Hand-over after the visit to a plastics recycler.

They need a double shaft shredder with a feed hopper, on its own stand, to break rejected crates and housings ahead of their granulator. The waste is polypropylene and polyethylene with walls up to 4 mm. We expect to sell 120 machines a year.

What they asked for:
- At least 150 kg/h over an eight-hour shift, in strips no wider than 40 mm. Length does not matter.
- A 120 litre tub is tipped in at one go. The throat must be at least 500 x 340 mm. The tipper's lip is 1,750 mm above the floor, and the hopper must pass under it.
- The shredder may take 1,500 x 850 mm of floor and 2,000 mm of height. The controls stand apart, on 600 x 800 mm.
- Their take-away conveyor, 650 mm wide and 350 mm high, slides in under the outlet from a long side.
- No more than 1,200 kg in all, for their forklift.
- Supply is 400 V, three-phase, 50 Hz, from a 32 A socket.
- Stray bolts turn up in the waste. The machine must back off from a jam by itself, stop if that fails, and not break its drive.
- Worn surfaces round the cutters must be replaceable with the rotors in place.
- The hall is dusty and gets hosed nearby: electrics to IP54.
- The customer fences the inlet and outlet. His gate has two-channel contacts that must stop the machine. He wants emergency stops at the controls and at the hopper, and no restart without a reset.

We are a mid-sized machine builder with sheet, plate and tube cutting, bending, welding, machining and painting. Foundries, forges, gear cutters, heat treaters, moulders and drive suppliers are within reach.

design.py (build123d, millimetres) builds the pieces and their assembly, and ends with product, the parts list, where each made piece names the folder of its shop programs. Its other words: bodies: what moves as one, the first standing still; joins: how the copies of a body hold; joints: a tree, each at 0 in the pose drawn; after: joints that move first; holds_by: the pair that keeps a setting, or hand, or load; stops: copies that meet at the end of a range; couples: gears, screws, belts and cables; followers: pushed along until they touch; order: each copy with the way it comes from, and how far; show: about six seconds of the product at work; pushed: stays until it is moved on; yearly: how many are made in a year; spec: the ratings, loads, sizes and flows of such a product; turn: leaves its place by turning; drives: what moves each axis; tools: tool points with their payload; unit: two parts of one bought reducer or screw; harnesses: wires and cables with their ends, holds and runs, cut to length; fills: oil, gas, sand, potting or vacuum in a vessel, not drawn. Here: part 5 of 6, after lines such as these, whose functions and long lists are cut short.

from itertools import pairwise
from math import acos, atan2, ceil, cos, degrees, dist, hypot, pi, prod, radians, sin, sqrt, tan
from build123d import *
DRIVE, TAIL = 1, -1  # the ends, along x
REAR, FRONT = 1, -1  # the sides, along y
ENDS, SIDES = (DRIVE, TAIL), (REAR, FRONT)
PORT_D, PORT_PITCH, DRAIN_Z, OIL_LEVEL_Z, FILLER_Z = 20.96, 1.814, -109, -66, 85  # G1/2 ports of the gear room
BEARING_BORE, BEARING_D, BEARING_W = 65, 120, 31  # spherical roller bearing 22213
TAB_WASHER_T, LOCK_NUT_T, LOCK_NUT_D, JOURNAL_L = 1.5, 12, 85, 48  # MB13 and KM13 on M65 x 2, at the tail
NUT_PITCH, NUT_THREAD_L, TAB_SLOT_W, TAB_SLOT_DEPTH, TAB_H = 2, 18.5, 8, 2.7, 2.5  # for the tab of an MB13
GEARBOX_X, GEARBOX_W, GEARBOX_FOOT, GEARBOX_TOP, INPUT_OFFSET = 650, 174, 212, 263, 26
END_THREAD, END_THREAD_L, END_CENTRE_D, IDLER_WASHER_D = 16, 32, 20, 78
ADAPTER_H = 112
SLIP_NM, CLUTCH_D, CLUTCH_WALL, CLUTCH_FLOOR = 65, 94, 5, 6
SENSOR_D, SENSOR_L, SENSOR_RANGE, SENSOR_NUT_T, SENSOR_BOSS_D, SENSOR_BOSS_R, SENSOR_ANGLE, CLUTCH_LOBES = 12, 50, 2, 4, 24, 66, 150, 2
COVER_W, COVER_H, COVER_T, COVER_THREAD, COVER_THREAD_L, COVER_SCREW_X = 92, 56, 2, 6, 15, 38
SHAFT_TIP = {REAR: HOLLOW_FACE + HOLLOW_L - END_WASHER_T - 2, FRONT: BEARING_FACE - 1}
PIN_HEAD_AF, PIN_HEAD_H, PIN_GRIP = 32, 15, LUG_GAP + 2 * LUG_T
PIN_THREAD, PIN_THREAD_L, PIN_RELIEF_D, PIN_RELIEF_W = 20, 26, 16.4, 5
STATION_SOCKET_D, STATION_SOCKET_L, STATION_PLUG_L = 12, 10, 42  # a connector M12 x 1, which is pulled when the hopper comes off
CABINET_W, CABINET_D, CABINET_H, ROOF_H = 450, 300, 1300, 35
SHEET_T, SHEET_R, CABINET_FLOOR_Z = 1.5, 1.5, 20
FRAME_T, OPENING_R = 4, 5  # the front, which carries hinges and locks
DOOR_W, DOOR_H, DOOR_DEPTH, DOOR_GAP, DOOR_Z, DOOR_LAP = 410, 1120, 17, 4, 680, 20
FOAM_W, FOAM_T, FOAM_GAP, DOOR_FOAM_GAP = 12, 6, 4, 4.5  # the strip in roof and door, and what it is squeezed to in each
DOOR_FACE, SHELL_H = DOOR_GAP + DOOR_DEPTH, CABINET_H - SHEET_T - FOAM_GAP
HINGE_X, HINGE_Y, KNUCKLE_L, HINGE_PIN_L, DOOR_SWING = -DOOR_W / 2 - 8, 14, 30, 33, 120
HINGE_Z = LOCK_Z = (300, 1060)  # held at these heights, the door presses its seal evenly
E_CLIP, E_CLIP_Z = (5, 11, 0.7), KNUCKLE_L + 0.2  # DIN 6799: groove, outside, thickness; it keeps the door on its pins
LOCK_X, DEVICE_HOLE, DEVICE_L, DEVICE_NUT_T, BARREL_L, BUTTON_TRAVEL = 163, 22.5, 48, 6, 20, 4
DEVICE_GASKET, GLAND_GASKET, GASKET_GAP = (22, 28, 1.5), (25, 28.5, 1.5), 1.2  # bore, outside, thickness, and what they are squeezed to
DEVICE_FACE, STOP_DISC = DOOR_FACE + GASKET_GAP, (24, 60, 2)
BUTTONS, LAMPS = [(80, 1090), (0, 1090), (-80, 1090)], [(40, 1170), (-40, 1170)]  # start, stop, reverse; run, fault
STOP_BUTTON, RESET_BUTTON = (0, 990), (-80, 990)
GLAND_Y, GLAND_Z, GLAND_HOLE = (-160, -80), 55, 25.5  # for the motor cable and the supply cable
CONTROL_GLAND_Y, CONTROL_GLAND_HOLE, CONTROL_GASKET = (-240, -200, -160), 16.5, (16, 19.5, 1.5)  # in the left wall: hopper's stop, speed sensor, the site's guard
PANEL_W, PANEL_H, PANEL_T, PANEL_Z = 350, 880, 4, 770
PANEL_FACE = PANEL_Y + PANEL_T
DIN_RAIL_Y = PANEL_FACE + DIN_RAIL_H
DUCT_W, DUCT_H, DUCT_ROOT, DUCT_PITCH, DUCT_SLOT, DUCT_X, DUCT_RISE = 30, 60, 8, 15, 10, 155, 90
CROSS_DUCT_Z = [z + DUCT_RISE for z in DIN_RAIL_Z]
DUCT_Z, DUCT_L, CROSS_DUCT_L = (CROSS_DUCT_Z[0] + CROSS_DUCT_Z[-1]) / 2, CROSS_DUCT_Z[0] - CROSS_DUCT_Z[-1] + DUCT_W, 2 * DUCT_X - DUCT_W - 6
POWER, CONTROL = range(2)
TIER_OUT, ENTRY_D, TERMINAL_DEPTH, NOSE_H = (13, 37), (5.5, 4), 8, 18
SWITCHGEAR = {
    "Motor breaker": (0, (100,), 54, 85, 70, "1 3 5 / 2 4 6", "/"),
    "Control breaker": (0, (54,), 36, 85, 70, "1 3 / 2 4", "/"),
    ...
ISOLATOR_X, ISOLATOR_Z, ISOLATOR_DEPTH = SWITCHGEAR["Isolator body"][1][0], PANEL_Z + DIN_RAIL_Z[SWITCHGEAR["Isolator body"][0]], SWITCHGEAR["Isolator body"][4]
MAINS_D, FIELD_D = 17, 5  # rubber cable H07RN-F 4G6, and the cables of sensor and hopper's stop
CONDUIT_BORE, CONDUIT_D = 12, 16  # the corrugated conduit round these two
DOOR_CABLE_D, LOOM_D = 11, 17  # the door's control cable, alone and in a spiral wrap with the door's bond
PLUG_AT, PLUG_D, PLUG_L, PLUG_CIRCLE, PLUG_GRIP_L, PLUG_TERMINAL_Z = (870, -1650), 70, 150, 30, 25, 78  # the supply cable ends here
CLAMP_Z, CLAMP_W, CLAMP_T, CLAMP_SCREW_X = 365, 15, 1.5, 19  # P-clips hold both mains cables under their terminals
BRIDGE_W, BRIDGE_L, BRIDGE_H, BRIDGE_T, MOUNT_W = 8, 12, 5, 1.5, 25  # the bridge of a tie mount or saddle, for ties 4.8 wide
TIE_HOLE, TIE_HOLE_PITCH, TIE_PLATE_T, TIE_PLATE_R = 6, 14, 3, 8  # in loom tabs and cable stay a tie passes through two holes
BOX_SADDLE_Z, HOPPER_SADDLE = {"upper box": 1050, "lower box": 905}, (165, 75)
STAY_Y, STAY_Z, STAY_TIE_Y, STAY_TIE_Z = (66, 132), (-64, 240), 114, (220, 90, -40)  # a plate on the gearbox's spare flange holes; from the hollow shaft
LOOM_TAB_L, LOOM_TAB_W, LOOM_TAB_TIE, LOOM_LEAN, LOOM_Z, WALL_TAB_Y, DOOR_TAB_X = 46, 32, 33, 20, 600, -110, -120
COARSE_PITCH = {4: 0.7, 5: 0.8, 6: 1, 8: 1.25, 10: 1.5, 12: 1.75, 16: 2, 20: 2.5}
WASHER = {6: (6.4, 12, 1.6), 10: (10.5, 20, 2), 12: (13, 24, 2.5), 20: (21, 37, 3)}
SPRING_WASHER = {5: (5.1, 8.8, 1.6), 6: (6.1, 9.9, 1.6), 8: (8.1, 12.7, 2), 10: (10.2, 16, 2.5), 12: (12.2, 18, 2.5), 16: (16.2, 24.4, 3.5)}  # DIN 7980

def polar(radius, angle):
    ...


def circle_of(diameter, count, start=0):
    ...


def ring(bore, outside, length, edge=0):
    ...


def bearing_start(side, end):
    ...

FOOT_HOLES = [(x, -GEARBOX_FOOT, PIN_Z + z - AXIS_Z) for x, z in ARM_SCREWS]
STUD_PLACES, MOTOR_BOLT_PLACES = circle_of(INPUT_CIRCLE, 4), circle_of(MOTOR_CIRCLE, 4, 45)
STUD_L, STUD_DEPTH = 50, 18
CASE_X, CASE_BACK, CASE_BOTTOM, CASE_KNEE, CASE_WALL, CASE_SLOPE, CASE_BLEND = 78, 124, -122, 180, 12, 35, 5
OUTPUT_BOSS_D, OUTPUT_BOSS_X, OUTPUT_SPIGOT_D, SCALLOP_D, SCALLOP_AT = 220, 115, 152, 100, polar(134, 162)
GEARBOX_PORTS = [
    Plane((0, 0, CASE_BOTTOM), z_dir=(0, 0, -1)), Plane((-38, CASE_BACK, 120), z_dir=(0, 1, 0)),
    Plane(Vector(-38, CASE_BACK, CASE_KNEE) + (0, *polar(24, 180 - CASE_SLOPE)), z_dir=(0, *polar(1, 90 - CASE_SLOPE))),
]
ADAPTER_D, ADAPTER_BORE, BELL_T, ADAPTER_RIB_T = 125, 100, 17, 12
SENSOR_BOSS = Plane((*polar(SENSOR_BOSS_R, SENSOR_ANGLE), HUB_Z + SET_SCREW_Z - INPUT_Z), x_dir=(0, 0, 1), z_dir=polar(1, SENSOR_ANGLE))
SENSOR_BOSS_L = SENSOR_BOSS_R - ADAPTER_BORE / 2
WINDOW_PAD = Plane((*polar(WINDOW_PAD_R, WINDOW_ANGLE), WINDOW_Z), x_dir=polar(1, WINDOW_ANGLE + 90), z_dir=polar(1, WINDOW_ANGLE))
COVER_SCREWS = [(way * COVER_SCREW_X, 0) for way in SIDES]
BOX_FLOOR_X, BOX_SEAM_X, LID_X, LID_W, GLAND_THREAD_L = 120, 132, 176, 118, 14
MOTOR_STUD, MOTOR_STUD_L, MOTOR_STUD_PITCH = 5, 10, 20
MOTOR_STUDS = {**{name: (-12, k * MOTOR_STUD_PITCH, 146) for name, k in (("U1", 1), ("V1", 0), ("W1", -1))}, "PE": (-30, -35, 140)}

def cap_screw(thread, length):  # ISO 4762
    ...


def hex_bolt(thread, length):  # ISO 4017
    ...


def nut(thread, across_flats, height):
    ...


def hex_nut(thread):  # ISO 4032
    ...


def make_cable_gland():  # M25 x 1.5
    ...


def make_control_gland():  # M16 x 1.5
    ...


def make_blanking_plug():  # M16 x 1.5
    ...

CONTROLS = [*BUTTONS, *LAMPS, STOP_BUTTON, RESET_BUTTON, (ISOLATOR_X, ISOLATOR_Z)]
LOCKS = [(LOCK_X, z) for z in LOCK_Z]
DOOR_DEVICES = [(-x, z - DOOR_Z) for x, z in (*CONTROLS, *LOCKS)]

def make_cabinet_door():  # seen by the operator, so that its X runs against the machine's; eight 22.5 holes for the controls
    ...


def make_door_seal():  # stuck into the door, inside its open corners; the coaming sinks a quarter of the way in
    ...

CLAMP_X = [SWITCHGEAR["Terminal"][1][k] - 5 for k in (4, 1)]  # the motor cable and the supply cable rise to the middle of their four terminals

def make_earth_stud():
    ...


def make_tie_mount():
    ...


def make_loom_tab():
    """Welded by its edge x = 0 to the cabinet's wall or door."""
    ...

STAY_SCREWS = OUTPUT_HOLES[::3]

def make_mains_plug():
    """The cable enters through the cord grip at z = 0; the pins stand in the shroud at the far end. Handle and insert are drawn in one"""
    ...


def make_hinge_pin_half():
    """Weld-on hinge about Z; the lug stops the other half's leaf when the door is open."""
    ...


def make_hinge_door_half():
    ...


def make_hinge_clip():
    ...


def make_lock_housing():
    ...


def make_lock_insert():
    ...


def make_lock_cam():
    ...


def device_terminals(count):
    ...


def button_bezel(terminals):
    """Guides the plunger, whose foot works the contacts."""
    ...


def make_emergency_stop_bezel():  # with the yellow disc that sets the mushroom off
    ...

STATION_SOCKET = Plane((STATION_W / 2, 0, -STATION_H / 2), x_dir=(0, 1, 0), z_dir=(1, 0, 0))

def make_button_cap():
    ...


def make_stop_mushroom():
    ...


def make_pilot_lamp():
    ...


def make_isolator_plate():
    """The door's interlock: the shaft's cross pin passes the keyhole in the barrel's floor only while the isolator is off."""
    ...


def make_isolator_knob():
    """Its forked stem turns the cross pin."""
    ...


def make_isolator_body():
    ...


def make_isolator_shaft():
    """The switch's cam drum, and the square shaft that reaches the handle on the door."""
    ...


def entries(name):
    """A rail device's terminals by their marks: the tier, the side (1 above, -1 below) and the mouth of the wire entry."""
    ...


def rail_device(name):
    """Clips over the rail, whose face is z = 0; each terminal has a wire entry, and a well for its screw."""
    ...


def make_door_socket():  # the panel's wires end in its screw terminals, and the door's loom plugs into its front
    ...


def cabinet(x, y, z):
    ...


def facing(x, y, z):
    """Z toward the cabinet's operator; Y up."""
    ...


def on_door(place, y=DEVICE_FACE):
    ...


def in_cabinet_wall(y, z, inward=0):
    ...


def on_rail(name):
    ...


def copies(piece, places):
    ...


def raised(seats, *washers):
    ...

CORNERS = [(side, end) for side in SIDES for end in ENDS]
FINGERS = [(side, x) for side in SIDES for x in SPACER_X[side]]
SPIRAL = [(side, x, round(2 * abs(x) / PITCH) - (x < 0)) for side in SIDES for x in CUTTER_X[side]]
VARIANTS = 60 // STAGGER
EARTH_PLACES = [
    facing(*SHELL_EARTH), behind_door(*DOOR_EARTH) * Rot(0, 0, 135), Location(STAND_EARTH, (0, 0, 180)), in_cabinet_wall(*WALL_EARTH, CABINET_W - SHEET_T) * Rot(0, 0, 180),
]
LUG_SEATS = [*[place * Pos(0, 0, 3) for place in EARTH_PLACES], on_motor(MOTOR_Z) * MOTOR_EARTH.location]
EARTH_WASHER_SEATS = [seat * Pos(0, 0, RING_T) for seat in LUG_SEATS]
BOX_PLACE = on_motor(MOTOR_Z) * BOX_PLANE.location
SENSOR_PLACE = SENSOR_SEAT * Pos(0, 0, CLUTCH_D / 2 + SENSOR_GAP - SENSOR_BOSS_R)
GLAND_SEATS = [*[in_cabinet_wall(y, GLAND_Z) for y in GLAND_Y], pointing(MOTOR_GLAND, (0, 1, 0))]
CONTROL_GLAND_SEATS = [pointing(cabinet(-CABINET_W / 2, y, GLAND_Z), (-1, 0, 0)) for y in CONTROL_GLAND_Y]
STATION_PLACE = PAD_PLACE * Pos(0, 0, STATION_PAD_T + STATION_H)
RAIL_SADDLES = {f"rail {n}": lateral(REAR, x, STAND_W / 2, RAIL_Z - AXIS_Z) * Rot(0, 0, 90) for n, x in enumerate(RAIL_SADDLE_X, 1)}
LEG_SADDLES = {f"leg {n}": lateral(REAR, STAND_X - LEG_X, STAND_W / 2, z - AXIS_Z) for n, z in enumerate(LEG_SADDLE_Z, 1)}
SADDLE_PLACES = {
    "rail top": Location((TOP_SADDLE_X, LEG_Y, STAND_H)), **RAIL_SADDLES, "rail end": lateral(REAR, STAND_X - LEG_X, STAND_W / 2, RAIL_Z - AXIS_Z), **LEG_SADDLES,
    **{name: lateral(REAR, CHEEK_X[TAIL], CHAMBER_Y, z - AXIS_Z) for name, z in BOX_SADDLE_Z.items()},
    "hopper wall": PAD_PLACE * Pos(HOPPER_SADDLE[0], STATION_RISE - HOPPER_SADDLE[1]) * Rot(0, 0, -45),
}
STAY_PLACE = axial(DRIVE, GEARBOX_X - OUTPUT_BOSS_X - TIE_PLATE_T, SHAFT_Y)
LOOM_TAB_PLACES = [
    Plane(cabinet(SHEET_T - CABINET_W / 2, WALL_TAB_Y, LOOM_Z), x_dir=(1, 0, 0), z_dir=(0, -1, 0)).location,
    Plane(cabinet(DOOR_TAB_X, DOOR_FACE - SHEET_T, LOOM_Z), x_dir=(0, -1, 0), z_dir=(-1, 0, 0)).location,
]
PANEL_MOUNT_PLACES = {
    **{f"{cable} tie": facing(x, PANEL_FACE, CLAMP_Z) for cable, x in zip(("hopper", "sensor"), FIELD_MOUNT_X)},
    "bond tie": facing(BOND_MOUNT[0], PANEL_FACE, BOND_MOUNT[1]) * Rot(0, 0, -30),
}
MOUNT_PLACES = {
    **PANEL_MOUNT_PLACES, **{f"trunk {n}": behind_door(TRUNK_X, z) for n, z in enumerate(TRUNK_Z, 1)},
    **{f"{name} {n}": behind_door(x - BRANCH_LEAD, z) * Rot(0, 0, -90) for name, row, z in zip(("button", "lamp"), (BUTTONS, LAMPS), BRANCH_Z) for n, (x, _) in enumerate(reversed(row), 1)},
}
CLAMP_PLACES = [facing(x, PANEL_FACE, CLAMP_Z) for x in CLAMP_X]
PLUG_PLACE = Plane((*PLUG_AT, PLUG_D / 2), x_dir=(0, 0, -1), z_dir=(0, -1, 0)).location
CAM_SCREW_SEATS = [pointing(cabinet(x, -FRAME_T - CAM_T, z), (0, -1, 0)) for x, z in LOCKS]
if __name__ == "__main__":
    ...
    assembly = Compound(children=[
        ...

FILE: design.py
        *copies(cap_screw(6, 10), [place * Pos(CLAMP_SCREW_X, 0, CLAMP_T) for place in CLAMP_PLACES]),  # Clamp screw
        *copies(rail_device("Motor breaker"), on_rail("Motor breaker")),  # Motor breaker
        *copies(rail_device("Control breaker"), on_rail("Control breaker")),  # Control breaker
        *copies(rail_device("Power supply"), on_rail("Power supply")),  # Power supply
        *copies(rail_device("Safety relay"), on_rail("Safety relay")),  # Safety relay
        *copies(rail_device("Distribution terminal"), on_rail("Distribution terminal")),  # Distribution terminal
        *copies(make_door_socket(), on_rail("Door socket")),  # Door socket
        *copies(rail_device("Line contactor"), on_rail("Line contactor")),  # Line contactor
        *copies(rail_device("Contactor"), on_rail("Contactor")),  # Contactor
        *copies(rail_device("Overload relay"), on_rail("Overload relay")),  # Overload relay
        *copies(rail_device("Current relay"), on_rail("Current relay")),  # Current relay
        *copies(rail_device("Speed monitor"), on_rail("Speed monitor")),  # Speed monitor
        *copies(rail_device("Controller"), on_rail("Controller")),  # Controller
        *copies(rail_device("Terminal"), on_rail("Terminal")),  # Terminal
        *copies(rail_device("Earth terminal"), on_rail("Earth terminal")),  # Earth terminal
        *copies(rail_device("Control terminal"), on_rail("Control terminal")),  # Control terminal
        *copies(rail_device("End bracket"), on_rail("End bracket")),  # End bracket
        facing(ISOLATOR_X, DIN_RAIL_Y, ISOLATOR_Z) * make_isolator_body(),  # Isolator body-1
        facing(ISOLATOR_X, DIN_RAIL_Y, ISOLATOR_Z) * make_isolator_shaft(),  # Isolator shaft-1
        facing(ISOLATOR_X, DEVICE_FACE, ISOLATOR_Z) * make_isolator_plate(),  # Isolator plate-1
        facing(ISOLATOR_X, DEVICE_FACE, ISOLATOR_Z) * make_isolator_knob(),  # Isolator knob-1
        *copies(ring(*GLAND_GASKET), GLAND_SEATS),  # Gland gasket
        *copies(make_cable_gland(), [seat * Pos(0, 0, GASKET_GAP) for seat in GLAND_SEATS]),  # Cable gland
        *copies(nut(25, 32, 6), [in_cabinet_wall(y, GLAND_Z, SHEET_T + 6) for y in GLAND_Y]),  # Gland nut
        *copies(ring(*CONTROL_GASKET), CONTROL_GLAND_SEATS),  # Control gland gasket
        *copies(make_control_gland(), [seat * Pos(0, 0, GASKET_GAP) for seat in CONTROL_GLAND_SEATS[:2]]),  # Control gland
        CONTROL_GLAND_SEATS[2] * Pos(0, 0, GASKET_GAP) * make_blanking_plug(),  # Blanking plug-1
        *copies(nut(16, 22, 5), [seat * Pos(0, 0, -SHEET_T - 5) for seat in CONTROL_GLAND_SEATS]),  # Control gland nut
        *copies(make_hinge_pin_half(), [Pos(cabinet(HINGE_X, HINGE_Y, z)) for z in HINGE_Z]),  # Hinge pin half
        *copies(make_hinge_door_half(), [Pos(cabinet(HINGE_X, HINGE_Y, z)) for z in HINGE_Z]),  # Hinge door half
        *copies(make_hinge_clip(), [Pos(cabinet(HINGE_X, HINGE_Y, z + E_CLIP_Z)) for z in HINGE_Z]),  # Hinge clip
        facing(0, DOOR_FACE, DOOR_Z) * make_cabinet_door(),  # Cabinet door-1
        facing(0, DOOR_FACE - SHEET_T - FOAM_T, DOOR_Z) * make_door_seal(),  # Door seal-1
        *copies(make_lock_housing(), [on_door(place) for place in LOCKS]),  # Lock housing
        *copies(make_lock_insert(), [on_door(place) for place in LOCKS]),  # Lock insert
        *copies(nut(22, 27, 5), [on_door(place, DOOR_FACE - SHEET_T - 5) for place in LOCKS]),  # Lock back nut
        *copies(make_lock_cam(), [on_door(place, -FRAME_T) for place in LOCKS]),  # Lock cam
        *copies(ring(*WASHER[6]), CAM_SCREW_SEATS),  # Cam washer
        *copies(ring(*SPRING_WASHER[6]), raised(CAM_SCREW_SEATS, WASHER[6])),  # Cam lock washer
        *copies(hex_bolt(6, 12), raised(CAM_SCREW_SEATS, WASHER[6], SPRING_WASHER[6])),  # Cam screw
        *copies(button_bezel(2), [on_door(place) for place in (*BUTTONS[::2], RESET_BUTTON)]),  # Button bezel
        on_door(BUTTONS[1]) * button_bezel(2),  # Stop bezel-1
        on_door(BUTTONS[0]) * make_button_cap(),  # Start cap-1
        on_door(BUTTONS[1]) * make_button_cap(),  # Stop cap-1
        on_door(BUTTONS[2]) * make_button_cap(),  # Reverse cap-1
        on_door(RESET_BUTTON) * make_button_cap(),  # Reset cap-1
        on_door(STOP_BUTTON) * make_emergency_stop_bezel(),  # Emergency stop bezel-1
        on_door(STOP_BUTTON) * make_stop_mushroom(),  # Emergency stop button-1
        on_door(LAMPS[0]) * make_pilot_lamp(),  # Run lamp-1
        on_door(LAMPS[1]) * make_pilot_lamp(),  # Fault lamp-1
        *copies(nut(22, 27, DEVICE_NUT_T), [on_door(place, DOOR_FACE - SHEET_T - DEVICE_NUT_T) for place in CONTROLS]),  # Device nut
        *copies(ring(*DEVICE_GASKET), [facing(0, DOOR_FACE, DOOR_Z) * Pos(x, y) for x, y in DOOR_DEVICES]),  # Device gasket
        *copies(make_tie_mount(), MOUNT_PLACES.values()),  # Tie mount
        *copies(make_loom_tab(), LOOM_TAB_PLACES),  # Loom tab
        *copies(make_earth_stud(), EARTH_PLACES),  # Earth stud
        *copies(ring(*SPRING_WASHER[6]), EARTH_WASHER_SEATS),  # Earth washer
        *copies(hex_nut(6), raised(EARTH_WASHER_SEATS[:-1], SPRING_WASHER[6])),  # Earth nut
        raised(EARTH_WASHER_SEATS, SPRING_WASHER[6])[-1] * hex_bolt(6, 10),  # Earth screw-1
        PLUG_PLACE * make_mains_plug(),  # Mains plug-1
    ])


# ---------------------------------------------------------------- the product

RED, DARK, LIGHT = "#c8141e paint", "#34373f paint", "#c4c4bc paint"
S235, S355, C45, CRMO, DC01 = "mild steel S235", "structural steel S355", "steel C45", "alloy steel 42CrMo4", "steel DC01"
GEARBOX = "helical bevel gearbox 49:1, 2700 Nm, hollow shaft 60"
MOTOR = "three-phase motor IEC 132M B5, 400 V 7.5 kW 1450 rpm"
CLUTCH = f"friction torque limiter with jaw flange 38 and lobes for a slip monitor, bore 38, set to slip at {SLIP_NM} Nm"
BEARING = "spherical roller bearing 22213"
HINGE, LOCK = "weld-on hinge 60 with grooved pin and 120 degree stop", "quarter-turn cam lock, square key 8"
CONTACTOR = "contactor 3-pole 400 V 25 A with 2 NC mirror contacts, coil 24 V DC"
ISOLATOR, HANDLE = "main switch disconnector 3-pole 400 V 32 A with shaft 6x300, cut to length", "padlockable rotary handle 22 with door interlock"
BUTTON, NC_BUTTON = (f"push button 22, 24 V 3 A, one {contact} contact, spring return" for contact in ("NO", "NC"))
E_STOP, LAMP = "emergency stop button 22, 24 V 3 A, two NC contacts, latching", "LED pilot lamp 22, 24 V 0.5 W"
STATION = "emergency stop button in a box IP65 with M12 connector, 24 V 3 A, two NC contacts, latching"
ABOVE, BELOW = [0, 0, 1], [0, 0, -1]


def made(material, finish, *names, **more):
    return {name: {"folder": name.lower().replace(" ", "_"), "material": material, "finish": finish, **more} for name in names}


def bought(name, finish, material=None, grams=None, *threads):
    extras = {"material": material, "grams": grams, "threads": list(threads)}
    return {"bought": name, "finish": finish, **{key: value for key, value in extras.items() if value}}


def thread(male, d, pitch, start, stop):
    start, stop = ([0, 0, z] if isinstance(z, (int, float)) else list(z) for z in (start, stop))
    return {"male": male, "d": d, "pitch": pitch, "from": start, "to": stop}


def shaft_threads(side):
    """For the tail nut, and for the end screw."""
    tail, tip = -bearing_start(side, TAIL) - JOURNAL_L, SHAFT_TIP[side]
    return [thread(True, BEARING_BORE, NUT_PITCH, tail + NUT_THREAD_L, tail), thread(False, END_THREAD, COARSE_PITCH[END_THREAD], tip, tip - END_THREAD_L)]


def run(piece, first, last=None, step=1):
    """Copies first to last of a piece; or, with one number, that many."""
    return [f"{piece}-{k}" for k in (range(1, first + 1) if last is None else range(first, last + 1, step))]


def put(names, way=None, travel=100):
    return {"put": [names] if isinstance(names, str) else names, **({"from": way, "travel": travel} if way else {})}


def group(name, *steps):
    return {"group": name, "steps": list(steps)}


def joined(how, one, *others):
    return [[other, one, how] for other in others]


def toward_end(end):
    return [end, 0, 0]


def toward_side(side):
    return [0, side, 0]


NUMBER = {1: 1, -1: 2}  # of the copy at each end, or on each side
SHAFTS, GEARS, WALLS = {REAR: "Drive shaft-1", FRONT: "Idler shaft-1"}, {REAR: "Drive gear-1", FRONT: "Idler gear-1"}, {REAR: "Rear wall-1", FRONT: "Front wall-1"}
END_RAILS, BASE_ENDS = {DRIVE: "Drive rail-1", TAIL: "Tail rail-1"}, {DRIVE: "Base drive end-1", TAIL: "Base tail end-1"}
BASE_SIDES = {REAR: "Base side-1", FRONT: "Base front-1"}
CHEEKS = {
    ("Lower", DRIVE): ["Drain cheek-1", "Lower gear cheek-1"], ("Lower", TAIL): ["Outlet cheek-1", "Lower tail cheek-1"],
    ("Upper", DRIVE): ["Filler cheek-1", "Upper gear cheek-1"], ("Upper", TAIL): run("Upper tail cheek", 2),
}
CARRIERS = {(side, end): f"{piece}-{NUMBER[side]}" for side in SIDES for end, piece in zip(ENDS, ("Locating carrier", "Seal carrier"))}
CLUTCH_PARTS = ["Coupling hub-1", "Clutch drum-1", *run("Clutch lining", 2)]
DEVICES = [(copy, f"DIN rail-{rail + 1}") for name, (rail, places, *_) in SWITCHGEAR.items() for copy in run(name, len(places))]
BUTTON_JOINTS = {
    "start button": ["Button bezel-1", "Start cap-1"], "stop button": ["Stop bezel-1", "Stop cap-1"],
    "reverse button": ["Button bezel-2", "Reverse cap-1"], "reset button": ["Button bezel-3", "Reset cap-1"],
}
PANEL_MOUNTS, DOOR_MOUNTS = run("Tie mount", len(PANEL_MOUNT_PLACES)), run("Tie mount", len(PANEL_MOUNT_PLACES) + 1, len(MOUNT_PLACES))
BARREL = thread(True, 22, 1, 0, -BARREL_L)
SADDLE = dict(zip(SADDLE_PLACES, run("Cable saddle", len(SADDLE_PLACES))))
SCREW_SET, EARTH_SET = ("washer", "lock washer", "screw"), ("washer", "nut")
LOCK_JOINTS, CAM_SET = {1: "lower lock", 2: "upper lock"}, ("Lock cam", *[f"Cam {piece}" for piece in SCREW_SET])


def corner(piece, side, end):
    return f"{piece}-{CORNERS.index((side, end)) + 1}"


def listed(vector, digits=2):
    return [round(value, digits) for value in vector]


def plunger(name, x, z):
    return {"name": name, "type": "slide", "on": "door", "moves": name, "at": cabinet(x, DOOR_FACE, z), "axis": [0, -1, 0], "range": [0, BUTTON_TRAVEL]}


def stack(side):
    """The copies on one hexagon, from the shoulder to the tail."""
    discs = [(x, f"Spacer-{k + 1}") for k, (where, x) in enumerate(FINGERS) if where == side]
    for variant, letter in enumerate("ABCDE"):
        alike = [(where, x) for where, x, step in SPIRAL if step % VARIANTS == variant]
        discs += [(x, f"Cutter {letter}-{k + 1}") for k, (where, x) in enumerate(alike) if where == side]
    return [corner("Dirt ring", side, DRIVE), *[name for _, name in sorted(discs, reverse=True)], corner("Dirt ring", side, TAIL)]


def rotor(side):
    fitted = [f"{piece}-{NUMBER[side]}" for piece in ("Collar ring", "Gear sleeve", "Thrust sleeve", "Tab washer", "Shaft nut", "End screw")]
    return [SHAFTS[side], GEARS[side], *stack(side), *fitted, *[corner(piece, side, end) for piece in ("V-ring", "Bearing inner ring") for end in ENDS]]


def box_half(half, end):
    """One weldment of an end box. No torch enters the tail's dry gap, so there the cheeks get their inside fillets, in a jig, before the end plate goes in."""
    outer = put(f"{half} end plate-{NUMBER[end]}", toward_end(end))
    cheeks = [put(name, toward_side(side)) for side, name in zip(SIDES, CHEEKS[half, end])]
    steps = [put(f"Gear room plate-{1 if half == 'Lower' else 2}", toward_end(end)), outer, *cheeks] if end == DRIVE else [*cheeks, outer]
    saddle = [put(SADDLE[f"{half.lower()} box"], toward_side(REAR))] if end == TAIL else []
    return group(f"{half.lower()} box {NUMBER[end]}", put(f"{half} bulkhead-{NUMBER[end]}"), *steps, *saddle)


def liners(end):
    """The spacer drops over both shafts; the lower liner comes up through the stand, and the upper one from above."""
    steps = [put(f"Liner spacer-{NUMBER[end]}", ABOVE, 300)]
    for n, way_out in ((NUMBER[end], [[0, 0, -560], [0, -600, 0]]), (NUMBER[end] + 2, [[0, 0, 200]])):
        screws = [*run("Liner screw", 2 * n - 1, 2 * n), f"Liner middle screw-{n}"]
        steps += [{"put": [f"Liner-{n}"], "path": way_out}, {"put": screws, "path": [[-end * 40, 0, 0], *way_out]}]
    return steps


def pocket_screws(end, first):
    """They go in through the mouths of both pockets, and then down; a stub key tightens them."""
    return [{"put": run(piece, first, first + 1), "path": [[0, 0, 47], [end * 500, 0, 0]]} for piece in ("Pocket lock washer", "Pocket screw")]


def side_wall(side):
    n, outside, inside = NUMBER[side], toward_side(side), toward_side(-side)
    fingers = [k + 1 for k, (where, _) in enumerate(FINGERS) if where == side]
    return group(
        f"side wall {n}",
        put(WALLS[side]), put([f"Top flange-{n}", f"Foot flange-{n}"], outside), put([corner("End flange", side, end) for end in ENDS], outside),
        put([f"Finger rail-{n}", f"Toe bar-{n}"], inside), put(run("Finger", fingers[0], fingers[-1]), inside),
        *[put(run(piece, 2 * fingers[0] - 1, 2 * fingers[-1]), outside) for piece in ("Finger lock washer", "Finger screw")],
    )


def bearing(side, end):
    return [corner(f"Bearing {which} ring", side, end) for which in ("inner", "outer")]


def cartridge(side):
    """A drive end housing with its bearing; it is pressed onto the shaft by the inner ring, with a tube through the housing's mouth."""
    n = NUMBER[side]
    held = [f"Bearing shim-{n}", bearing(side, DRIVE), f"Bearing circlip-{n}"]
    return group(f"cartridge-{n}", put(corner("Bearing housing", side, DRIVE)), *[put(names, toward_end(TAIL)) for names in held])


def journal(side, end):
    """What goes onto one end of a shaft, from the dirt ring outward."""
    n = NUMBER[side]
    v_ring, holder, sealed, housing = (corner(piece, side, end) for piece in ("V-ring", "@sealed holder", "@sealed carrier", "Bearing housing"))
    clamp = ["Gearbox sleeve-1"] if side == REAR else ["Idler washer-1", f"End screw-{n}"]
    pieces = {
        DRIVE: [v_ring, holder, GEARS[side], f"Gear sleeve-{n}", sealed, f"Spigot O-ring-{n}", f"@cartridge-{n}", *clamp],
        TAIL: [f"Thrust sleeve-{n}", v_ring, holder, sealed, bearing(side, end), f"Tab washer-{n}", f"Shaft nut-{n}", housing],
    }
    return [put(names, toward_end(end), 500 if end == DRIVE else 200) for names in pieces[end]]


def built_rotor(side):
    return group(
        f"rotor {NUMBER[side]}",
        put(SHAFTS[side]), put(f"Collar ring-{NUMBER[side]}", toward_end(DRIVE), 500), *[put(name, toward_end(TAIL), 800) for name in stack(side)],
        *journal(side, TAIL), *journal(side, DRIVE),
    )

# ---------------------------------------------------------------- wiring

# Motor cable and supply cable lie in the open; all other wiring is in the cabinet or on the machine's back
# In a run, a number is the free length to the next hold or end, and a point is where the fitter leads the cable.
# The marks of the wiring diagram
TAGS = {
    "Q1": "Isolator body-1", "F1": "Motor breaker-1", "F2": "Control breaker-1", "F3": "Overload relay-1", "G1": "Power supply-1",
    "K1": "Line contactor-1", "K2": "Contactor-1", "K3": "Contactor-2", "K4": "Safety relay-1", "K5": "Current relay-1", "K6": "Speed monitor-1", "PLC": "Controller-1",
    **dict(zip(("XL1", "XL2", "XL3", "XU", "XV", "XW"), run("Terminal", 6))), **dict(zip(("XE1", "XE2", "XE3"), run("Earth terminal", 3))),
    "XP": "Distribution terminal-1", "XM": "Distribution terminal-2", "XD": "Door socket-1",
    "XH": "Control terminal-1", "XS": "Control terminal-2", "XG": "Control terminal-3",  # hopper's stop, sensor, the site's guard
}
MAIN, BOND, FEED, FEED_PE, SIGNAL, RETURN = "6 mm2 black", "6 mm2 green-yellow", "1.5 mm2 black", "1.5 mm2 green-yellow", "0.75 mm2 blue", "0.75 mm2 blue-white"
CORE_COLOURS = ("brown", "black", "grey", "green-yellow")
MOTOR_A, FEED_A, CONTROL_A, COIL_A, RELAY_A, LAMP_A, LOOP_A, INPUT_A = 15, 0.3, 2.5, 0.25, 0.1, 0.02, 0.05, 0.01  # amps
MAINS_A = MOTOR_A + FEED_A
# A row is a net, its wire and current, and its terminals in turn; where it runs on from a terminal, two wires share a twin ferrule.
POWER_NETS = [
    *[row for n, (inlet, outlet, swapped, phase) in enumerate(((1, 2, 4, "U"), (3, 4, 2, "V"), (5, 6, 6, "W")), 1) for row in (
        (f"L{n}", MAIN, MAINS_A, f"XL{n}.a Q1.{inlet}"),
        (f"1L{n}", MAIN, MAINS_A, f"Q1.{outlet} F1.{inlet}"),
        (f"2L{n}", MAIN, MOTOR_A, f"F1.{outlet} K1.{inlet}"),
        (f"3L{n}", MAIN, MOTOR_A, f"K1.{outlet} K2.{inlet} K3.{inlet}"),
        (f"1{phase}", MAIN, MOTOR_A, f"K3.{swapped} K2.{outlet} F3.{inlet}"),
    )],
    # up to the control breaker only the site's 32 A protects the wires, so they keep the full size
    ("1L2", MAIN, FEED_A, "F1.3 F2.1"), ("1L3", MAIN, FEED_A, "F1.5 F2.3"),
    ("4L2", FEED, FEED_A, "F2.2 G1.L1"), ("4L3", FEED, FEED_A, "F2.4 G1.L2"), ("PE", FEED_PE, 0, "XE3.a G1.PE"),
]
OUTLET_NETS = [("U", MAIN, MOTOR_A, "F3.2 XU.a"), ("V", MAIN, MOTOR_A, "F3.4 XV.a"), ("2W", MAIN, MOTOR_A, "F3.6 K5.K"), ("W", MAIN, MOTOR_A, "K5.L XW.a")]
# The door's plug from pin 1 onward: net, current, its terminal on the panel, and those on the door
DOOR_NETS = [
    ("+24V", 3 * INPUT_A, "XP.4", "reverse.13 stop.11 start.13"), ("START", INPUT_A, "PLC.I1", "start.14"), ("STOP", INPUT_A, "PLC.I2", "stop.12"),
    ("REVERSE", INPUT_A, "PLC.I3", "reverse.14"), ("RUN", LAMP_A, "PLC.Q4", "run.X1"), ("FAULT", LAMP_A, "PLC.Q5", "fault.X1"), ("0V", 2 * LAMP_A, "XM.4", "fault.X2 run.X2"),
    ("S33", LOOP_A, "K4.S33", "reset.13"), ("S34", LOOP_A, "K4.S34", "reset.14"),
    ("S11", LOOP_A, "K4.S11", "emergency.11"), ("S11A", LOOP_A, "XH.1a", "emergency.12"), ("S21", LOOP_A, "K4.S21", "emergency.21"), ("S21A", LOOP_A, "XH.3a", "emergency.22"),
]
CONTROL_NETS = [
    ("+24V", SIGNAL, CONTROL_A, "G1.L+ XP.1"), ("0V", RETURN, CONTROL_A, "G1.M XM.1"), ("0V>PE", FEED_PE, 0, "XM.8 XE2.a"),
    ("+24V", SIGNAL, RELAY_A, "XP.2 K4.A1"), ("+24V", SIGNAL, COIL_A, "XP.3 K4.13"), ("+24V", SIGNAL, 2 * RELAY_A, "XP.5 PLC.L+"), ("+24V", SIGNAL, COIL_A + 2 * LAMP_A, "XP.6 PLC.2L"),
    ("+24V", SIGNAL, 3 * INPUT_A, "XP.7 K6.11 K5.11 F3.95"), ("+24V", SIGNAL, 2 * RELAY_A, "XP.8 K6.A1 K5.A1"),
    ("0V", RETURN, 2 * RELAY_A, "XM.2 K6.A2 K5.A2"), ("0V", RETURN, 2 * COIL_A, "XM.3 K3.A2 K2.A2 K1.A2"), ("0V", RETURN, 2 * RELAY_A, "XM.5 PLC.M"), ("0V", RETURN, RELAY_A, "XM.6 K4.A2"),
    # one contact of the safety relay feeds the outputs of the reversing pair, each of which reaches its coil through the other contactor's NC contact
    ("SAFE", SIGNAL, COIL_A, "K4.14 PLC.I4 PLC.1L"),
    ("FWD", SIGNAL, COIL_A, "PLC.Q1 K3.22"), ("FWD COIL", SIGNAL, COIL_A, "K3.21 K2.A1"), ("REV", SIGNAL, COIL_A, "PLC.Q2 K2.22"), ("REV COIL", SIGNAL, COIL_A, "K2.21 K3.A1"),
    # the other lies before the line contactor's coil
    ("LINE", SIGNAL, COIL_A, "PLC.Q3 K4.23"), ("LINE COIL", SIGNAL, COIL_A, "K4.24 K1.A1"),
    # feedback loop through the three mirror contacts
    ("Y1", SIGNAL, LOOP_A, "K4.Y1 K3.31"), ("Y1A", SIGNAL, LOOP_A, "K3.32 K2.32"), ("Y1B", SIGNAL, LOOP_A, "K2.31 K1.31"), ("Y2", SIGNAL, LOOP_A, "K1.32 K4.Y2"),
    # both stop channels come back from the hopper through the guard's terminals
    ("S11B", SIGNAL, LOOP_A, "XH.2a XG.1a"), ("S21B", SIGNAL, LOOP_A, "XH.4a XG.2a"), ("S12", SIGNAL, LOOP_A, "XG.3a K4.S12"), ("S22", SIGNAL, LOOP_A, "XG.4a K4.S22"),
    ("OVERLOAD", SIGNAL, INPUT_A, "F3.96 PLC.I5"), ("JAM", SIGNAL, INPUT_A, "K5.14 PLC.I6"), ("SLIP", SIGNAL, INPUT_A, "K6.14 PLC.I7"),
    ("SENSOR+", SIGNAL, 2 * INPUT_A, "K6.L+ XS.1a"), ("PULSE", SIGNAL, INPUT_A, "K6.IN XS.2a"), ("SENSOR-", RETURN, 2 * INPUT_A, "K6.M XS.3a"),
]
FERRULE_L, FORK_SLOTS, TEE_LEAD, SLOT_LEAD = 5, 4, 20, 25  # what stands out of a terminal; slots to a fork; the room for a bend at a tee and at a slot
BEND_GAIN = (5, 3)  # what a wire of each tier saves by rounding a corner
MAINS_STRIP_Z, FIELD_STRIP_Z, DOOR_STRIP_Z = 400, 440, 930  # where the sheaths end, under the terminals and on the door
GRIP_Z = 10  # where a gland or the plug squeezes the sheath, from its seat
CORE_L, EARTH_SLACK = 102, 18  # the earth core is the longest, so that it lets go last


def spot(place, x=0, y=0, z=0):
    return listed((place * Pos(x, y, z)).position)


def heading(place, x=0, y=0, z=0):
    return listed(((place * Pos(x, y, z)).position - place.position).normalized(), 4)


def wires(nets):
    return [[net, start, stop, size, round(amps, 2)] for net, size, amps, terminals in nets for start, stop in pairwise(terminals.split())]


def terminal(name):
    """The cross duct that a terminal such as K1.A1 faces, the side on which it lies, and its mouth."""
    tag, mark = name.split(".")
    piece, number = TAGS[tag].rsplit("-", 1)
    _, way, mouth = entries(piece)[mark]
    return SWITCHGEAR[piece][0] + (way < 0), way, spot(on_rail(piece)[int(number) - 1], *mouth)


def ferrules(copy, pins, out):
    return {"on": copy, "by": "ferrule", "at": listed(sum(values) / len(pins) for values in zip(*pins.values())), "out": out, "pins": pins}


def on_terminals(tag, *marks):
    return ferrules(TAGS[tag], {mark: terminal(f"{tag}.{mark}")[2] for mark in marks}, [0, 0, terminal(f"{tag}.{marks[0]}")[1]])


def ring_lug(copy, seat, thread=6, **more):
    return {"on": copy, "by": f"ring M{thread}", "at": spot(seat), "out": heading(seat, y=1), "row": heading(seat, z=1), **more}


def earth_lug(number, **more):
    return ring_lug(f"Earth stud-{number}", LUG_SEATS[number - 1], **more)


def stripped(at, along):
    return {"by": "strip", "at": at, "along": along}


def gripped(copy, seat):
    return {"by": copy, "at": spot(seat, z=GRIP_Z), "along": heading(seat, z=1)}


def tied(copy, place, bundle):
    return {"tie": copy, "at": spot(place, z=BRIDGE_H + bundle / 2), "along": heading(place, y=1)}


def on_mounts(bundles):
    return {name: tied(f"Tie mount-{n}", place, bundles[name]) for n, (name, place) in enumerate(MOUNT_PLACES.items(), 1) if name in bundles}


def straight(holds, *names):
    """A run from tie to tie, with no slack."""
    return [names[0], *[each for a, b in pairwise(names) for each in (round(dist(holds[a]["at"], holds[b]["at"])), b)]]


def ducted(name, tier, nets):
    """Single wires with ferrules. Each enters its cross duct by the slot nearest to its terminal, and changes rows in the upright duct of its tier."""
    side = ENDS[tier]
    spine_x, y, _ = cabinet(side * DUCT_X, DIN_RAIL_Y + TIER_OUT[tier], 0)
    mouth_x = spine_x - side * TEE_LEAD
    # the ducts as a tree: each place has the one before it, the corners on the way from there, and the duct that this way lies in
    places, tree, marks, ends, pins = {}, {}, {}, {}, {}
    for row, z in enumerate((PANEL_Z + z for z in CROSS_DUCT_Z), 1):
        last, corners, duct = f"tee {row}", [[spine_x, y, z]], f"Wiring duct-{tier + 1}"
        places[last], tree[last] = [spine_x, y, z + (TEE_LEAD if z < PANEL_Z + DUCT_Z else -TEE_LEAD)], (f"tee {row - 1}", [], duct)
        for n, along in enumerate(range(0, CROSS_DUCT_L, FORK_SLOTS * DUCT_PITCH), 1):
            fork = f"fork {row}-{n}"
            places[fork], tree[fork] = [mouth_x - side * along, y, z], (last, corners, duct)
            last, corners, duct = fork, [], f"Cross duct-{row}"
    for each in dict.fromkeys(each for *_, terminals in nets for each in terminals.split()):
        (duct, way, mouth), (tag, mark) = terminal(each), each.split(".")
        marks.setdefault((tag, duct, way, round(abs(mouth_x - mouth[0]) / DUCT_PITCH)), []).append(mark)
    for (tag, duct, way, slot), group in marks.items():
        end, x, z = f"{tag} {'/'.join(sorted(group))}", mouth_x - side * slot * DUCT_PITCH, PANEL_Z + CROSS_DUCT_Z[duct]
        ends[end] = on_terminals(tag, *group)
        places[end], tree[end] = spot(Pos(ends[end]["at"]), z=way * FERRULE_L), (f"fork {duct + 1}-{ceil(slot / FORK_SLOTS)}", [[x, y, z], [x, y, z - way * SLOT_LEAD]], None)
        pins |= {f"{tag}.{mark}": f"{end}.{mark}" for mark in group}

    def to_root(place):
        return {place} | to_root(tree[place][0]) if place in tree else set()

    singles = [[net, pins[start], pins[stop], *rest] for net, start, stop, *rest in wires(nets)]
    used = set().union(*[to_root(start.split(".")[0]) ^ to_root(stop.split(".")[0]) for _, start, stop, *_ in singles])
    runs, holds = [], {}
    for place, (before, corners, duct) in tree.items():
        if place in used:
            length = sum(dist(a, b) for a, b in pairwise([places[before], *corners, places[place]])) - (BEND_GAIN[tier] if corners else 0)
            runs.append((ceil(length), [before, *corners, place], duct))
    for place, at in places.items():
        meeting = sorted((each for each in runs if place in each[1]), key=lambda each: each[0])
        if len(meeting) > 2:
            holds[place] = {"at": at, "along": ABOVE if at[0] == spine_x else toward_end(side)}
        elif len(meeting) == 2:  # nothing branches off here, so the two runs are one
            first, second = (way if way[0] == place else way[::-1] for _, way, _ in meeting)
            runs = [each for each in runs if each not in meeting] + [(sum(length for length, *_ in meeting), first[:0:-1] + second[1:], meeting[-1][2])]
    runs = [{"via": [start, length, *way], "dressed": True, **({"in": duct} if duct else {})} for length, (start, *way), duct in runs]
    return {"name": name, "after": "Isolator body-1", "ends": ends, "holds": holds, "runs": runs, "wires": singles}


def mains_cable(name, lane, nets, tags, amps, inside, ends, grip, runs, lugs=()):
    """Rubber cable from its terminals, through clamp and gland and over the floor, to the grip at its far end."""
    x, y = CLAMP_X[lane], PANEL_FACE + CLAMP_T + MAINS_D / 2
    cores = list(zip(nets, CORE_COLOURS, (amps, amps, amps, 0)))
    return {
        "name": name, "after": "Clamp screw-1",
        "ends": {**{tag: on_terminals(tag, "b") for tag in tags}, "near": stripped(cabinet(x, y, MAINS_STRIP_Z), ABOVE), **ends},
        "holds": {"clamp": {"by": f"Cable clamp-{lane + 1}", "at": cabinet(x, y, CLAMP_Z), "along": ABOVE}, "gland": gripped(f"Cable gland-{lane + 1}", GLAND_SEATS[lane]), "grip": grip},
        "runs": [
            *[["near", CORE_L + (EARTH_SLACK if net == "PE" else 0), tag] for net, tag in zip(nets, tags)],
            ["near", MAINS_STRIP_Z - CLAMP_Z, "clamp", inside, cabinet(x, y + 10, 270), cabinet(x + 10, GLAND_Y[lane] - 25, 130), cabinet(x + 80, GLAND_Y[lane], GLAND_Z + 5), "gland"], *runs,
        ],
        "cables": [{"kind": "4x6 rubber cable H07RN-F", "d": MAINS_D, "from": "near", "to": "far", "cores": [[net, net, net, colour, load] for net, colour, load in cores]}],
        "wires": [[net, f"{sheath}.{net}", pin, f"6 mm2 {colour}", load] for sheath, pins in (("near", [f"{tag}.b" for tag in tags]), ("far", [f"{lug}.1" for lug in lugs]))
                  for (net, colour, load), pin in zip(cores, pins)],
    }


def on_floor(diameter, *places):
    return [[x, y, diameter / 2] for x, y in places]


def supply_cable():
    """Seen on its pins, the plug has L1, L2 and L3 anticlockwise from the earth pin, which makes them clockwise in the socket, IEC 60309-2."""
    nets = ("L1", "L2", "L3", "PE")
    plug = ferrules("Mains plug-1", {net: spot(PLUG_PLACE, x, y, PLUG_TERMINAL_Z) for net, (x, y) in zip(nets, circle_of(PLUG_CIRCLE, 4, 90))}, heading(PLUG_PLACE, z=-1))
    lie = on_floor(MAINS_D, (600, 1110), (690, 1210), (780, 1260), (870, 1230), (930, 1120), (970, 875), (975, 610), (930, 245), (910, -60), (945, -270), (835, -420), (780, -650), (830, -950), (885, -1150), (875, -1450))
    return mains_cable(
        "Supply cable", 1, nets, ("XL1", "XL2", "XL3", "XE1"), MAINS_A, 480, {"far": plug}, gripped("Mains plug-1", PLUG_PLACE),
        [["gland", 3620, *lie, "grip", PLUG_TERMINAL_Z - FERRULE_L - GRIP_Z, "far"]],
    )


def motor_cable():
    """It hangs free from the motor, so that the gearbox can rock on its torque arm."""
    lugs = {name: ring_lug("Motor case-1", BOX_PLACE * Location(seat, (0, 0, turn - 90)), MOTOR_STUD) for (name, seat), turn in zip(MOTOR_STUDS.items(), (-35, 0, 35, 0))}
    lie = [*on_floor(MAINS_D, (620, 945), (780, 905), (905, 865), (985, 790), (1005, 690), (990, 570)), [945, 440, 35], [912, 290, 190], [893, 215, 480], [872, 200, 780], [840, 200, 1220], [822, 198, 1450]]
    return mains_cable(
        "Motor cable", 0, ("U", "V", "W", "PE"), ("XU", "XV", "XW", "XE2"), MOTOR_A, 500,
        {"far": stripped(spot(GLAND_SEATS[2], z=-GLAND_THREAD_L), toward_side(FRONT)), **lugs}, gripped("Cable gland-3", GLAND_SEATS[2]),
        [["gland", 2705, *lie, "grip", GRIP_Z + GLAND_THREAD_L, "far"], *[["far", length, name] for name, length in zip(lugs, (42, 36, 42, 72))]], lugs,
    )


def field_cables():
    """The moulded lead of the hopper's stop and the sensor's own cable, which share a conduit down the tail leg and over the floor; and the bond from motor to stand."""
    plug = STATION_PLACE * STATION_SOCKET.location
    ends = {
        "hopper": {"on": "Stop station-1", "drawn": "Station plug-1", "by": "M12 4", "at": spot(plug, z=STATION_PLUG_L), "out": heading(plug, z=1)},
        "sensor": {"on": "Speed sensor-1", "by": "lead", "at": spot(SENSOR_PLACE, z=SENSOR_L), "out": heading(SENSOR_PLACE, z=1)},
        "motor": ring_lug("Motor case-1", LUG_SEATS[4]), "stand": earth_lug(3),
    }
    holds = {
        **{f"stay {n}": {"tie": "Cable stay-1", "at": spot(STAY_PLACE, STAY_TIE_Y, z, -FIELD_D), "along": ABOVE} for n, z in enumerate(STAY_TIE_Z, 1)},
        **{name: tied(SADDLE[name], place, CONDUIT_D if name in LEG_SADDLES else FIELD_D) for name, place in SADDLE_PLACES.items()},
        "fork": {"at": cabinet(-CABINET_W / 2 - 130, sum(CONTROL_GLAND_Y[:2]) / 2, CONDUIT_D / 2), "along": toward_end(DRIVE)},
    }
    runs = [
        # from the stay's foot, bond and sensor cable hang in a free bend, as the gearbox rocks on its torque arm
        ["motor", 275, [560, 200, 1375], "stay 1"], ["stay 3", 175, "stand"],
        ["sensor", 150, *straight(holds, "stay 1", "stay 2", "stay 3"), 220, "rail top", 145, [468, 375, 765], *straight(holds, *RAIL_SADDLES), 142, "leg 1"],
        ["hopper", 148, "hopper wall", 185, [-365, 262, 1105], *straight(holds, *BOX_SADDLE_Z), 225, [-390, 300, 850], [-410, 362, 795], "rail end", 91, "leg 1"],
        {"via": [*straight(holds, *LEG_SADDLES), 710, *on_floor(CONDUIT_D, (-415, 470), (-400, 760), (-310, 875)), "fork"], "cover": f"conduit {CONDUIT_BORE}"},
    ]
    singles, cables = wires([("PE", BOND, 0, "motor.1 stand.1")]), []
    leads = {  # device, terminals and length in the cabinet; then each core's net, pin at the device, and colour
        ("hopper", "XH", 400): [("S11A", "1", "brown"), ("S11B", "2", "white"), ("S21A", "3", "blue"), ("S21B", "4", "black")],
        ("sensor", "XS", 420): [("SENSOR+", "1", "brown"), ("PULSE", "4", "black"), ("SENSOR-", "3", "blue")],
    }
    for n, ((device, tag, inside), cores) in enumerate(leads.items(), 1):
        sheath, gland, mount = f"{device} sheath", f"gland {n}", f"{device} tie"
        holds |= {gland: gripped(f"Control gland-{n}", CONTROL_GLAND_SEATS[n - 1]), **on_mounts({mount: FIELD_D})}
        ends |= {sheath: stripped([*holds[mount]["at"][:2], FIELD_STRIP_Z], ABOVE), tag: on_terminals(tag, *[f"{k + 1}b" for k in range(len(cores))])}
        runs += [["fork", 135, gland, inside, mount, FIELD_STRIP_Z - CLAMP_Z, sheath], [sheath, 66, tag]]
        cables.append({"kind": f"{len(cores)}x0.34 PUR cable", "d": FIELD_D, "from": device, "to": sheath, "cores": [[net, pin, pin, colour, LOOP_A] for net, pin, colour in cores]})
        singles += [[net, f"{sheath}.{pin}", f"{tag}.{k}b", f"0.34 mm2 {colour}", LOOP_A] for k, (net, pin, colour) in enumerate(cores, 1)]
    return {"name": "Field cables", "after": "Clamp screw-1", "ends": ends, "holds": holds, "runs": runs, "cables": cables, "wires": singles}


def door_loom():
    """A flexible control cable with numbered cores, one of them spare; the door's bond is wrapped to it where it crosses the hinge."""
    devices = {  # copy, place, terminals, and the tie mount from which its wires leave the loom
        "reset": ("Button bezel-3", RESET_BUTTON, "13 14", "button 1"), "reverse": ("Button bezel-2", BUTTONS[2], "13 14", "button 1"),
        "emergency": ("Emergency stop bezel-1", STOP_BUTTON, "11 21 22 12", "button 2"), "stop": ("Stop bezel-1", BUTTONS[1], "11 12", "button 2"),
        "start": ("Button bezel-1", BUTTONS[0], "13 14", "button 3"), "fault": ("Fault lamp-1", LAMPS[1], "X1 X2", "lamp 1"), "run": ("Run lamp-1", LAMPS[0], "X1 X2", "lamp 2"),
    }
    socket, hung = on_rail("Door socket")[0], {"after": "Hinge clip-1"}
    ends = {
        "XD": {"on": TAGS["XD"], "by": f"pluggable 5.08 {len(DOOR_NETS)}", "at": spot(socket, z=SWITCHGEAR["Door socket"][4]), "out": heading(socket, z=1), "row": heading(socket, x=1), **hung},
        "wall": earth_lug(4, **hung), "door": earth_lug(2),
    }
    holds = on_mounts({"trunk 1": DOOR_CABLE_D, "trunk 2": DOOR_CABLE_D, "trunk 3": DOOR_CABLE_D, "trunk 4": 5, "button 1": 9, "button 2": 8, "button 3": 5, "lamp 1": 5, "lamp 2": 5})  # the loom's thickness at each
    for n, (place, face, more) in enumerate(zip(LOOM_TAB_PLACES, (TIE_PLATE_T + LOOM_D / 2, -LOOM_D / 2), (hung, {})), 1):
        holds[f"tab {n}"] = {"tie": f"Loom tab-{n}", "at": spot(place, LOOM_TAB_TIE, 0, face), "along": heading(place, *polar(1, LOOM_LEAN - 90)), **more}
    ends["sheath"] = stripped([*holds["trunk 3"]["at"][:2], DOOR_STRIP_Z], ABOVE) | {"body": "door"}
    runs = [
        ["XD", 220, "tab 1"], {"via": ["tab 1", 550, cabinet(-95, -120, LOOM_Z - 200), "tab 2"], "cover": "spiral"},
        ["tab 2", 140, *straight(holds | ends, "trunk 1", "trunk 2", "sheath")], straight(holds | ends, "sheath", "trunk 3"),
        ["wall", 135, "tab 1"], ["tab 2", 128, "door"],
        ["trunk 3", 100, *straight(holds, "button 1", "button 2", "button 3")], ["trunk 3", 126, "trunk 4", 95, *straight(holds, "lamp 1", "lamp 2")],
    ]
    for name, (copy, place, marks, mount) in devices.items():
        pins = {mark: spot(on_door(place), x, y, -DEVICE_L) for mark, (x, y) in zip(marks.split(), device_terminals(len(marks.split())))}
        ends[name] = ferrules(copy, pins, toward_side(FRONT))
        runs.append([mount, 115, name])
    cores = [[net, str(pin), str(pin), "blue", round(amps, 2)] for pin, (net, amps, *_) in enumerate(DOOR_NETS, 1)]
    nets = [(net, f"{SIGNAL} flex", amps, f"sheath.{pin} {terminals}") for pin, (net, amps, _, terminals) in enumerate(DOOR_NETS, 1)]
    return {
        "name": "Door loom", "after": "Device nut-1", "ends": ends, "holds": holds, "runs": runs, "wires": wires([*nets, ("PE", f"{BOND} flex", 0, "wall.1 door.1")]),
        "cables": [{"kind": "14x0.75 flex control cable", "d": DOOR_CABLE_D, "from": "XD", "to": "sheath", "cores": cores}],
    }


HARNESSES = [
    ducted("Panel 400 V", POWER, POWER_NETS), ducted("Panel outlet", POWER, OUTLET_NETS),
    ducted("Panel 24 V", CONTROL, CONTROL_NETS + [(net, RETURN if net == "0V" else SIGNAL, amps, f"{source} XD.{pin}") for pin, (net, amps, source, _) in enumerate(DOOR_NETS, 1)]),
    # the guard's terminals XG have no links, so that the safety relay can't arm until the site connects its gate
    {"name": "Cabinet bond", "after": "Clamp screw-1", "ends": {"XE3": on_terminals("XE3", "b"), "shell": earth_lug(1)}, "holds": on_mounts({"bond tie": 5}),
     "runs": [["XE3", 88, "bond tie", 88, "shell"]], "wires": wires([("PE", BOND, 0, "XE3.b shell.1")])},
    supply_cable(), motor_cable(), field_cables(), door_loom(),
]

# The hopper's mouth and the outlet under the stand have no guard, and an arm can reach the hooks: the site closes them with its conveyors or a fence,
# whose interlock goes to the guard's terminals. The machine is lifted by slings or forks under its long rails, and the site levels and anchors it by the threads in its feet.
# The cabinet stands on its skids against 200 N at the emergency stop, but tips at an estimated 230 N unless they are anchored:
# four M10 anchors, not drawn, are delivered with it and set before it is first switched on.
product = {
    "name": "Double shaft shredder",
    "yearly": 120,
    "pieces": {
        **made(S235, RED, "Long rail", "Drive rail", "Tail rail", "Cross rail", "Bearer rail", "Seat rail", "Leg", "Knee brace", "Foot plate"),
        **made(S235, RED, "Base side", "Base front", "Base drive end", "Base tail end", "Base boss", "Dowel boss"),
        **made(S355, RED, "Lower end plate", "Upper end plate", "Lower bulkhead", "Upper bulkhead"),
        **made(S235, RED, "Lower gear cheek", "Upper gear cheek", "Drain cheek", "Filler cheek", "Lower tail cheek", "Outlet cheek", "Upper tail cheek", "Gear room plate"),
        **made(S235, RED, "Rear wall", "Front wall", "Top flange", "Foot flange", "End flange", "Finger rail", "Toe bar"),
        **made("stainless steel 304", RED, "Wall shim", "Setting shim"),
        **made(S235, "blackened steel", "Liner spacer"),
        **made("wear steel 450 HB", "blackened steel", "Liner", "Finger"),
        **made(CRMO, "steel", "Drive shaft", threads=shaft_threads(REAR)),
        **made(CRMO, "steel", "Idler shaft", threads=shaft_threads(FRONT)),
        **made(CRMO, "steel", "Spacer", "Dirt ring"),
        **made("tool steel D2", "steel", "Cutter A", "Cutter B", "Cutter C", "Cutter D", "Cutter E"),
        **made("case-hardening steel 16MnCr5", "steel", "Drive gear", "Idler gear"),
        **made(C45, "steel", "Collar ring", "Gear sleeve", "Thrust sleeve", "Gearbox sleeve", "Idler washer", "Locating carrier", "Seal carrier", "Seal holder"),
        **made(C45, RED, "Bearing housing", "End washer"),
        **made(DC01, RED, "Adapter cover"),
        **made(S355, RED, "Arm plate", "Arm web", "Arm eye", "Seat plate", "Bracket foot", "Bracket lug"),
        **made(CRMO, RED, "Torque pin", threads=[thread(True, PIN_THREAD, COARSE_PITCH[PIN_THREAD], -PIN_GRIP, -PIN_GRIP - PIN_THREAD_L)]),
        **made(S235, DARK, "Hopper flange", "Hopper side", "Hopper end", "Station pad"),
        **made(DC01, LIGHT, "Cabinet shell", "Cabinet roof", "Cabinet door"),
        **made(S235, LIGHT, "Cabinet floor", "Cabinet front", "Coaming upright", "Coaming crossbar", "Top frame", "Plate bearer", "Cabinet foot"),
        **made("galvanised steel DX51D", "zinc steel", "Mounting plate"),
        **made(S235, LIGHT, "Loom tab"),
        **made(S235, RED, "Cable stay"),
        "Gearbox case": bought(
            GEARBOX, RED, "cast iron", 64000,
            *[thread(False, 16, 2, (x, y, z), (x, y + 30, z)) for x, y, z in FOOT_HOLES],
            *[thread(False, 12, 1.75, (x, y - INPUT_OFFSET, GEARBOX_TOP), (x, y - INPUT_OFFSET, GEARBOX_TOP - STUD_DEPTH - 3)) for x, y in STUD_PLACES],
            *[thread(False, PORT_D, PORT_PITCH, port.origin, port.offset(-CASE_WALL).origin) for port in GEARBOX_PORTS],
            *[thread(False, 12, 1.75, (-OUTPUT_BOSS_X, y, z), (20 - OUTPUT_BOSS_X, y, z)) for y, z in STAY_SCREWS],
        ),
        "Gearbox hollow shaft": bought(GEARBOX, RED, "steel", 19000),
        "Gearbox pinion shaft": bought(GEARBOX, "steel", "steel", 4700),
        "Gearbox bevel shaft": bought(GEARBOX, "steel", "steel", 2200),
        "Gearbox input shaft": bought(GEARBOX, "steel", "steel", 2600),
        "Motor adapter": bought(
            "adapter IEC 132 B5 to flange 250, with an inspection window and a port for a slip monitor", RED, "cast iron", 14000,
            *[thread(False, 12, 1.75, (x, y, ADAPTER_H), (x, y, ADAPTER_H - BELL_T)) for x, y in MOTOR_BOLT_PLACES],
            thread(False, SENSOR_D, 1, SENSOR_BOSS.origin, SENSOR_BOSS.offset(-SENSOR_BOSS_L).origin),
            *[thread(False, COVER_THREAD, COARSE_PITCH[COVER_THREAD], *[WINDOW_PAD.from_local_coords((x, y, z)) for z in (0, -COVER_THREAD_L)]) for x, y in COVER_SCREWS],
        ),
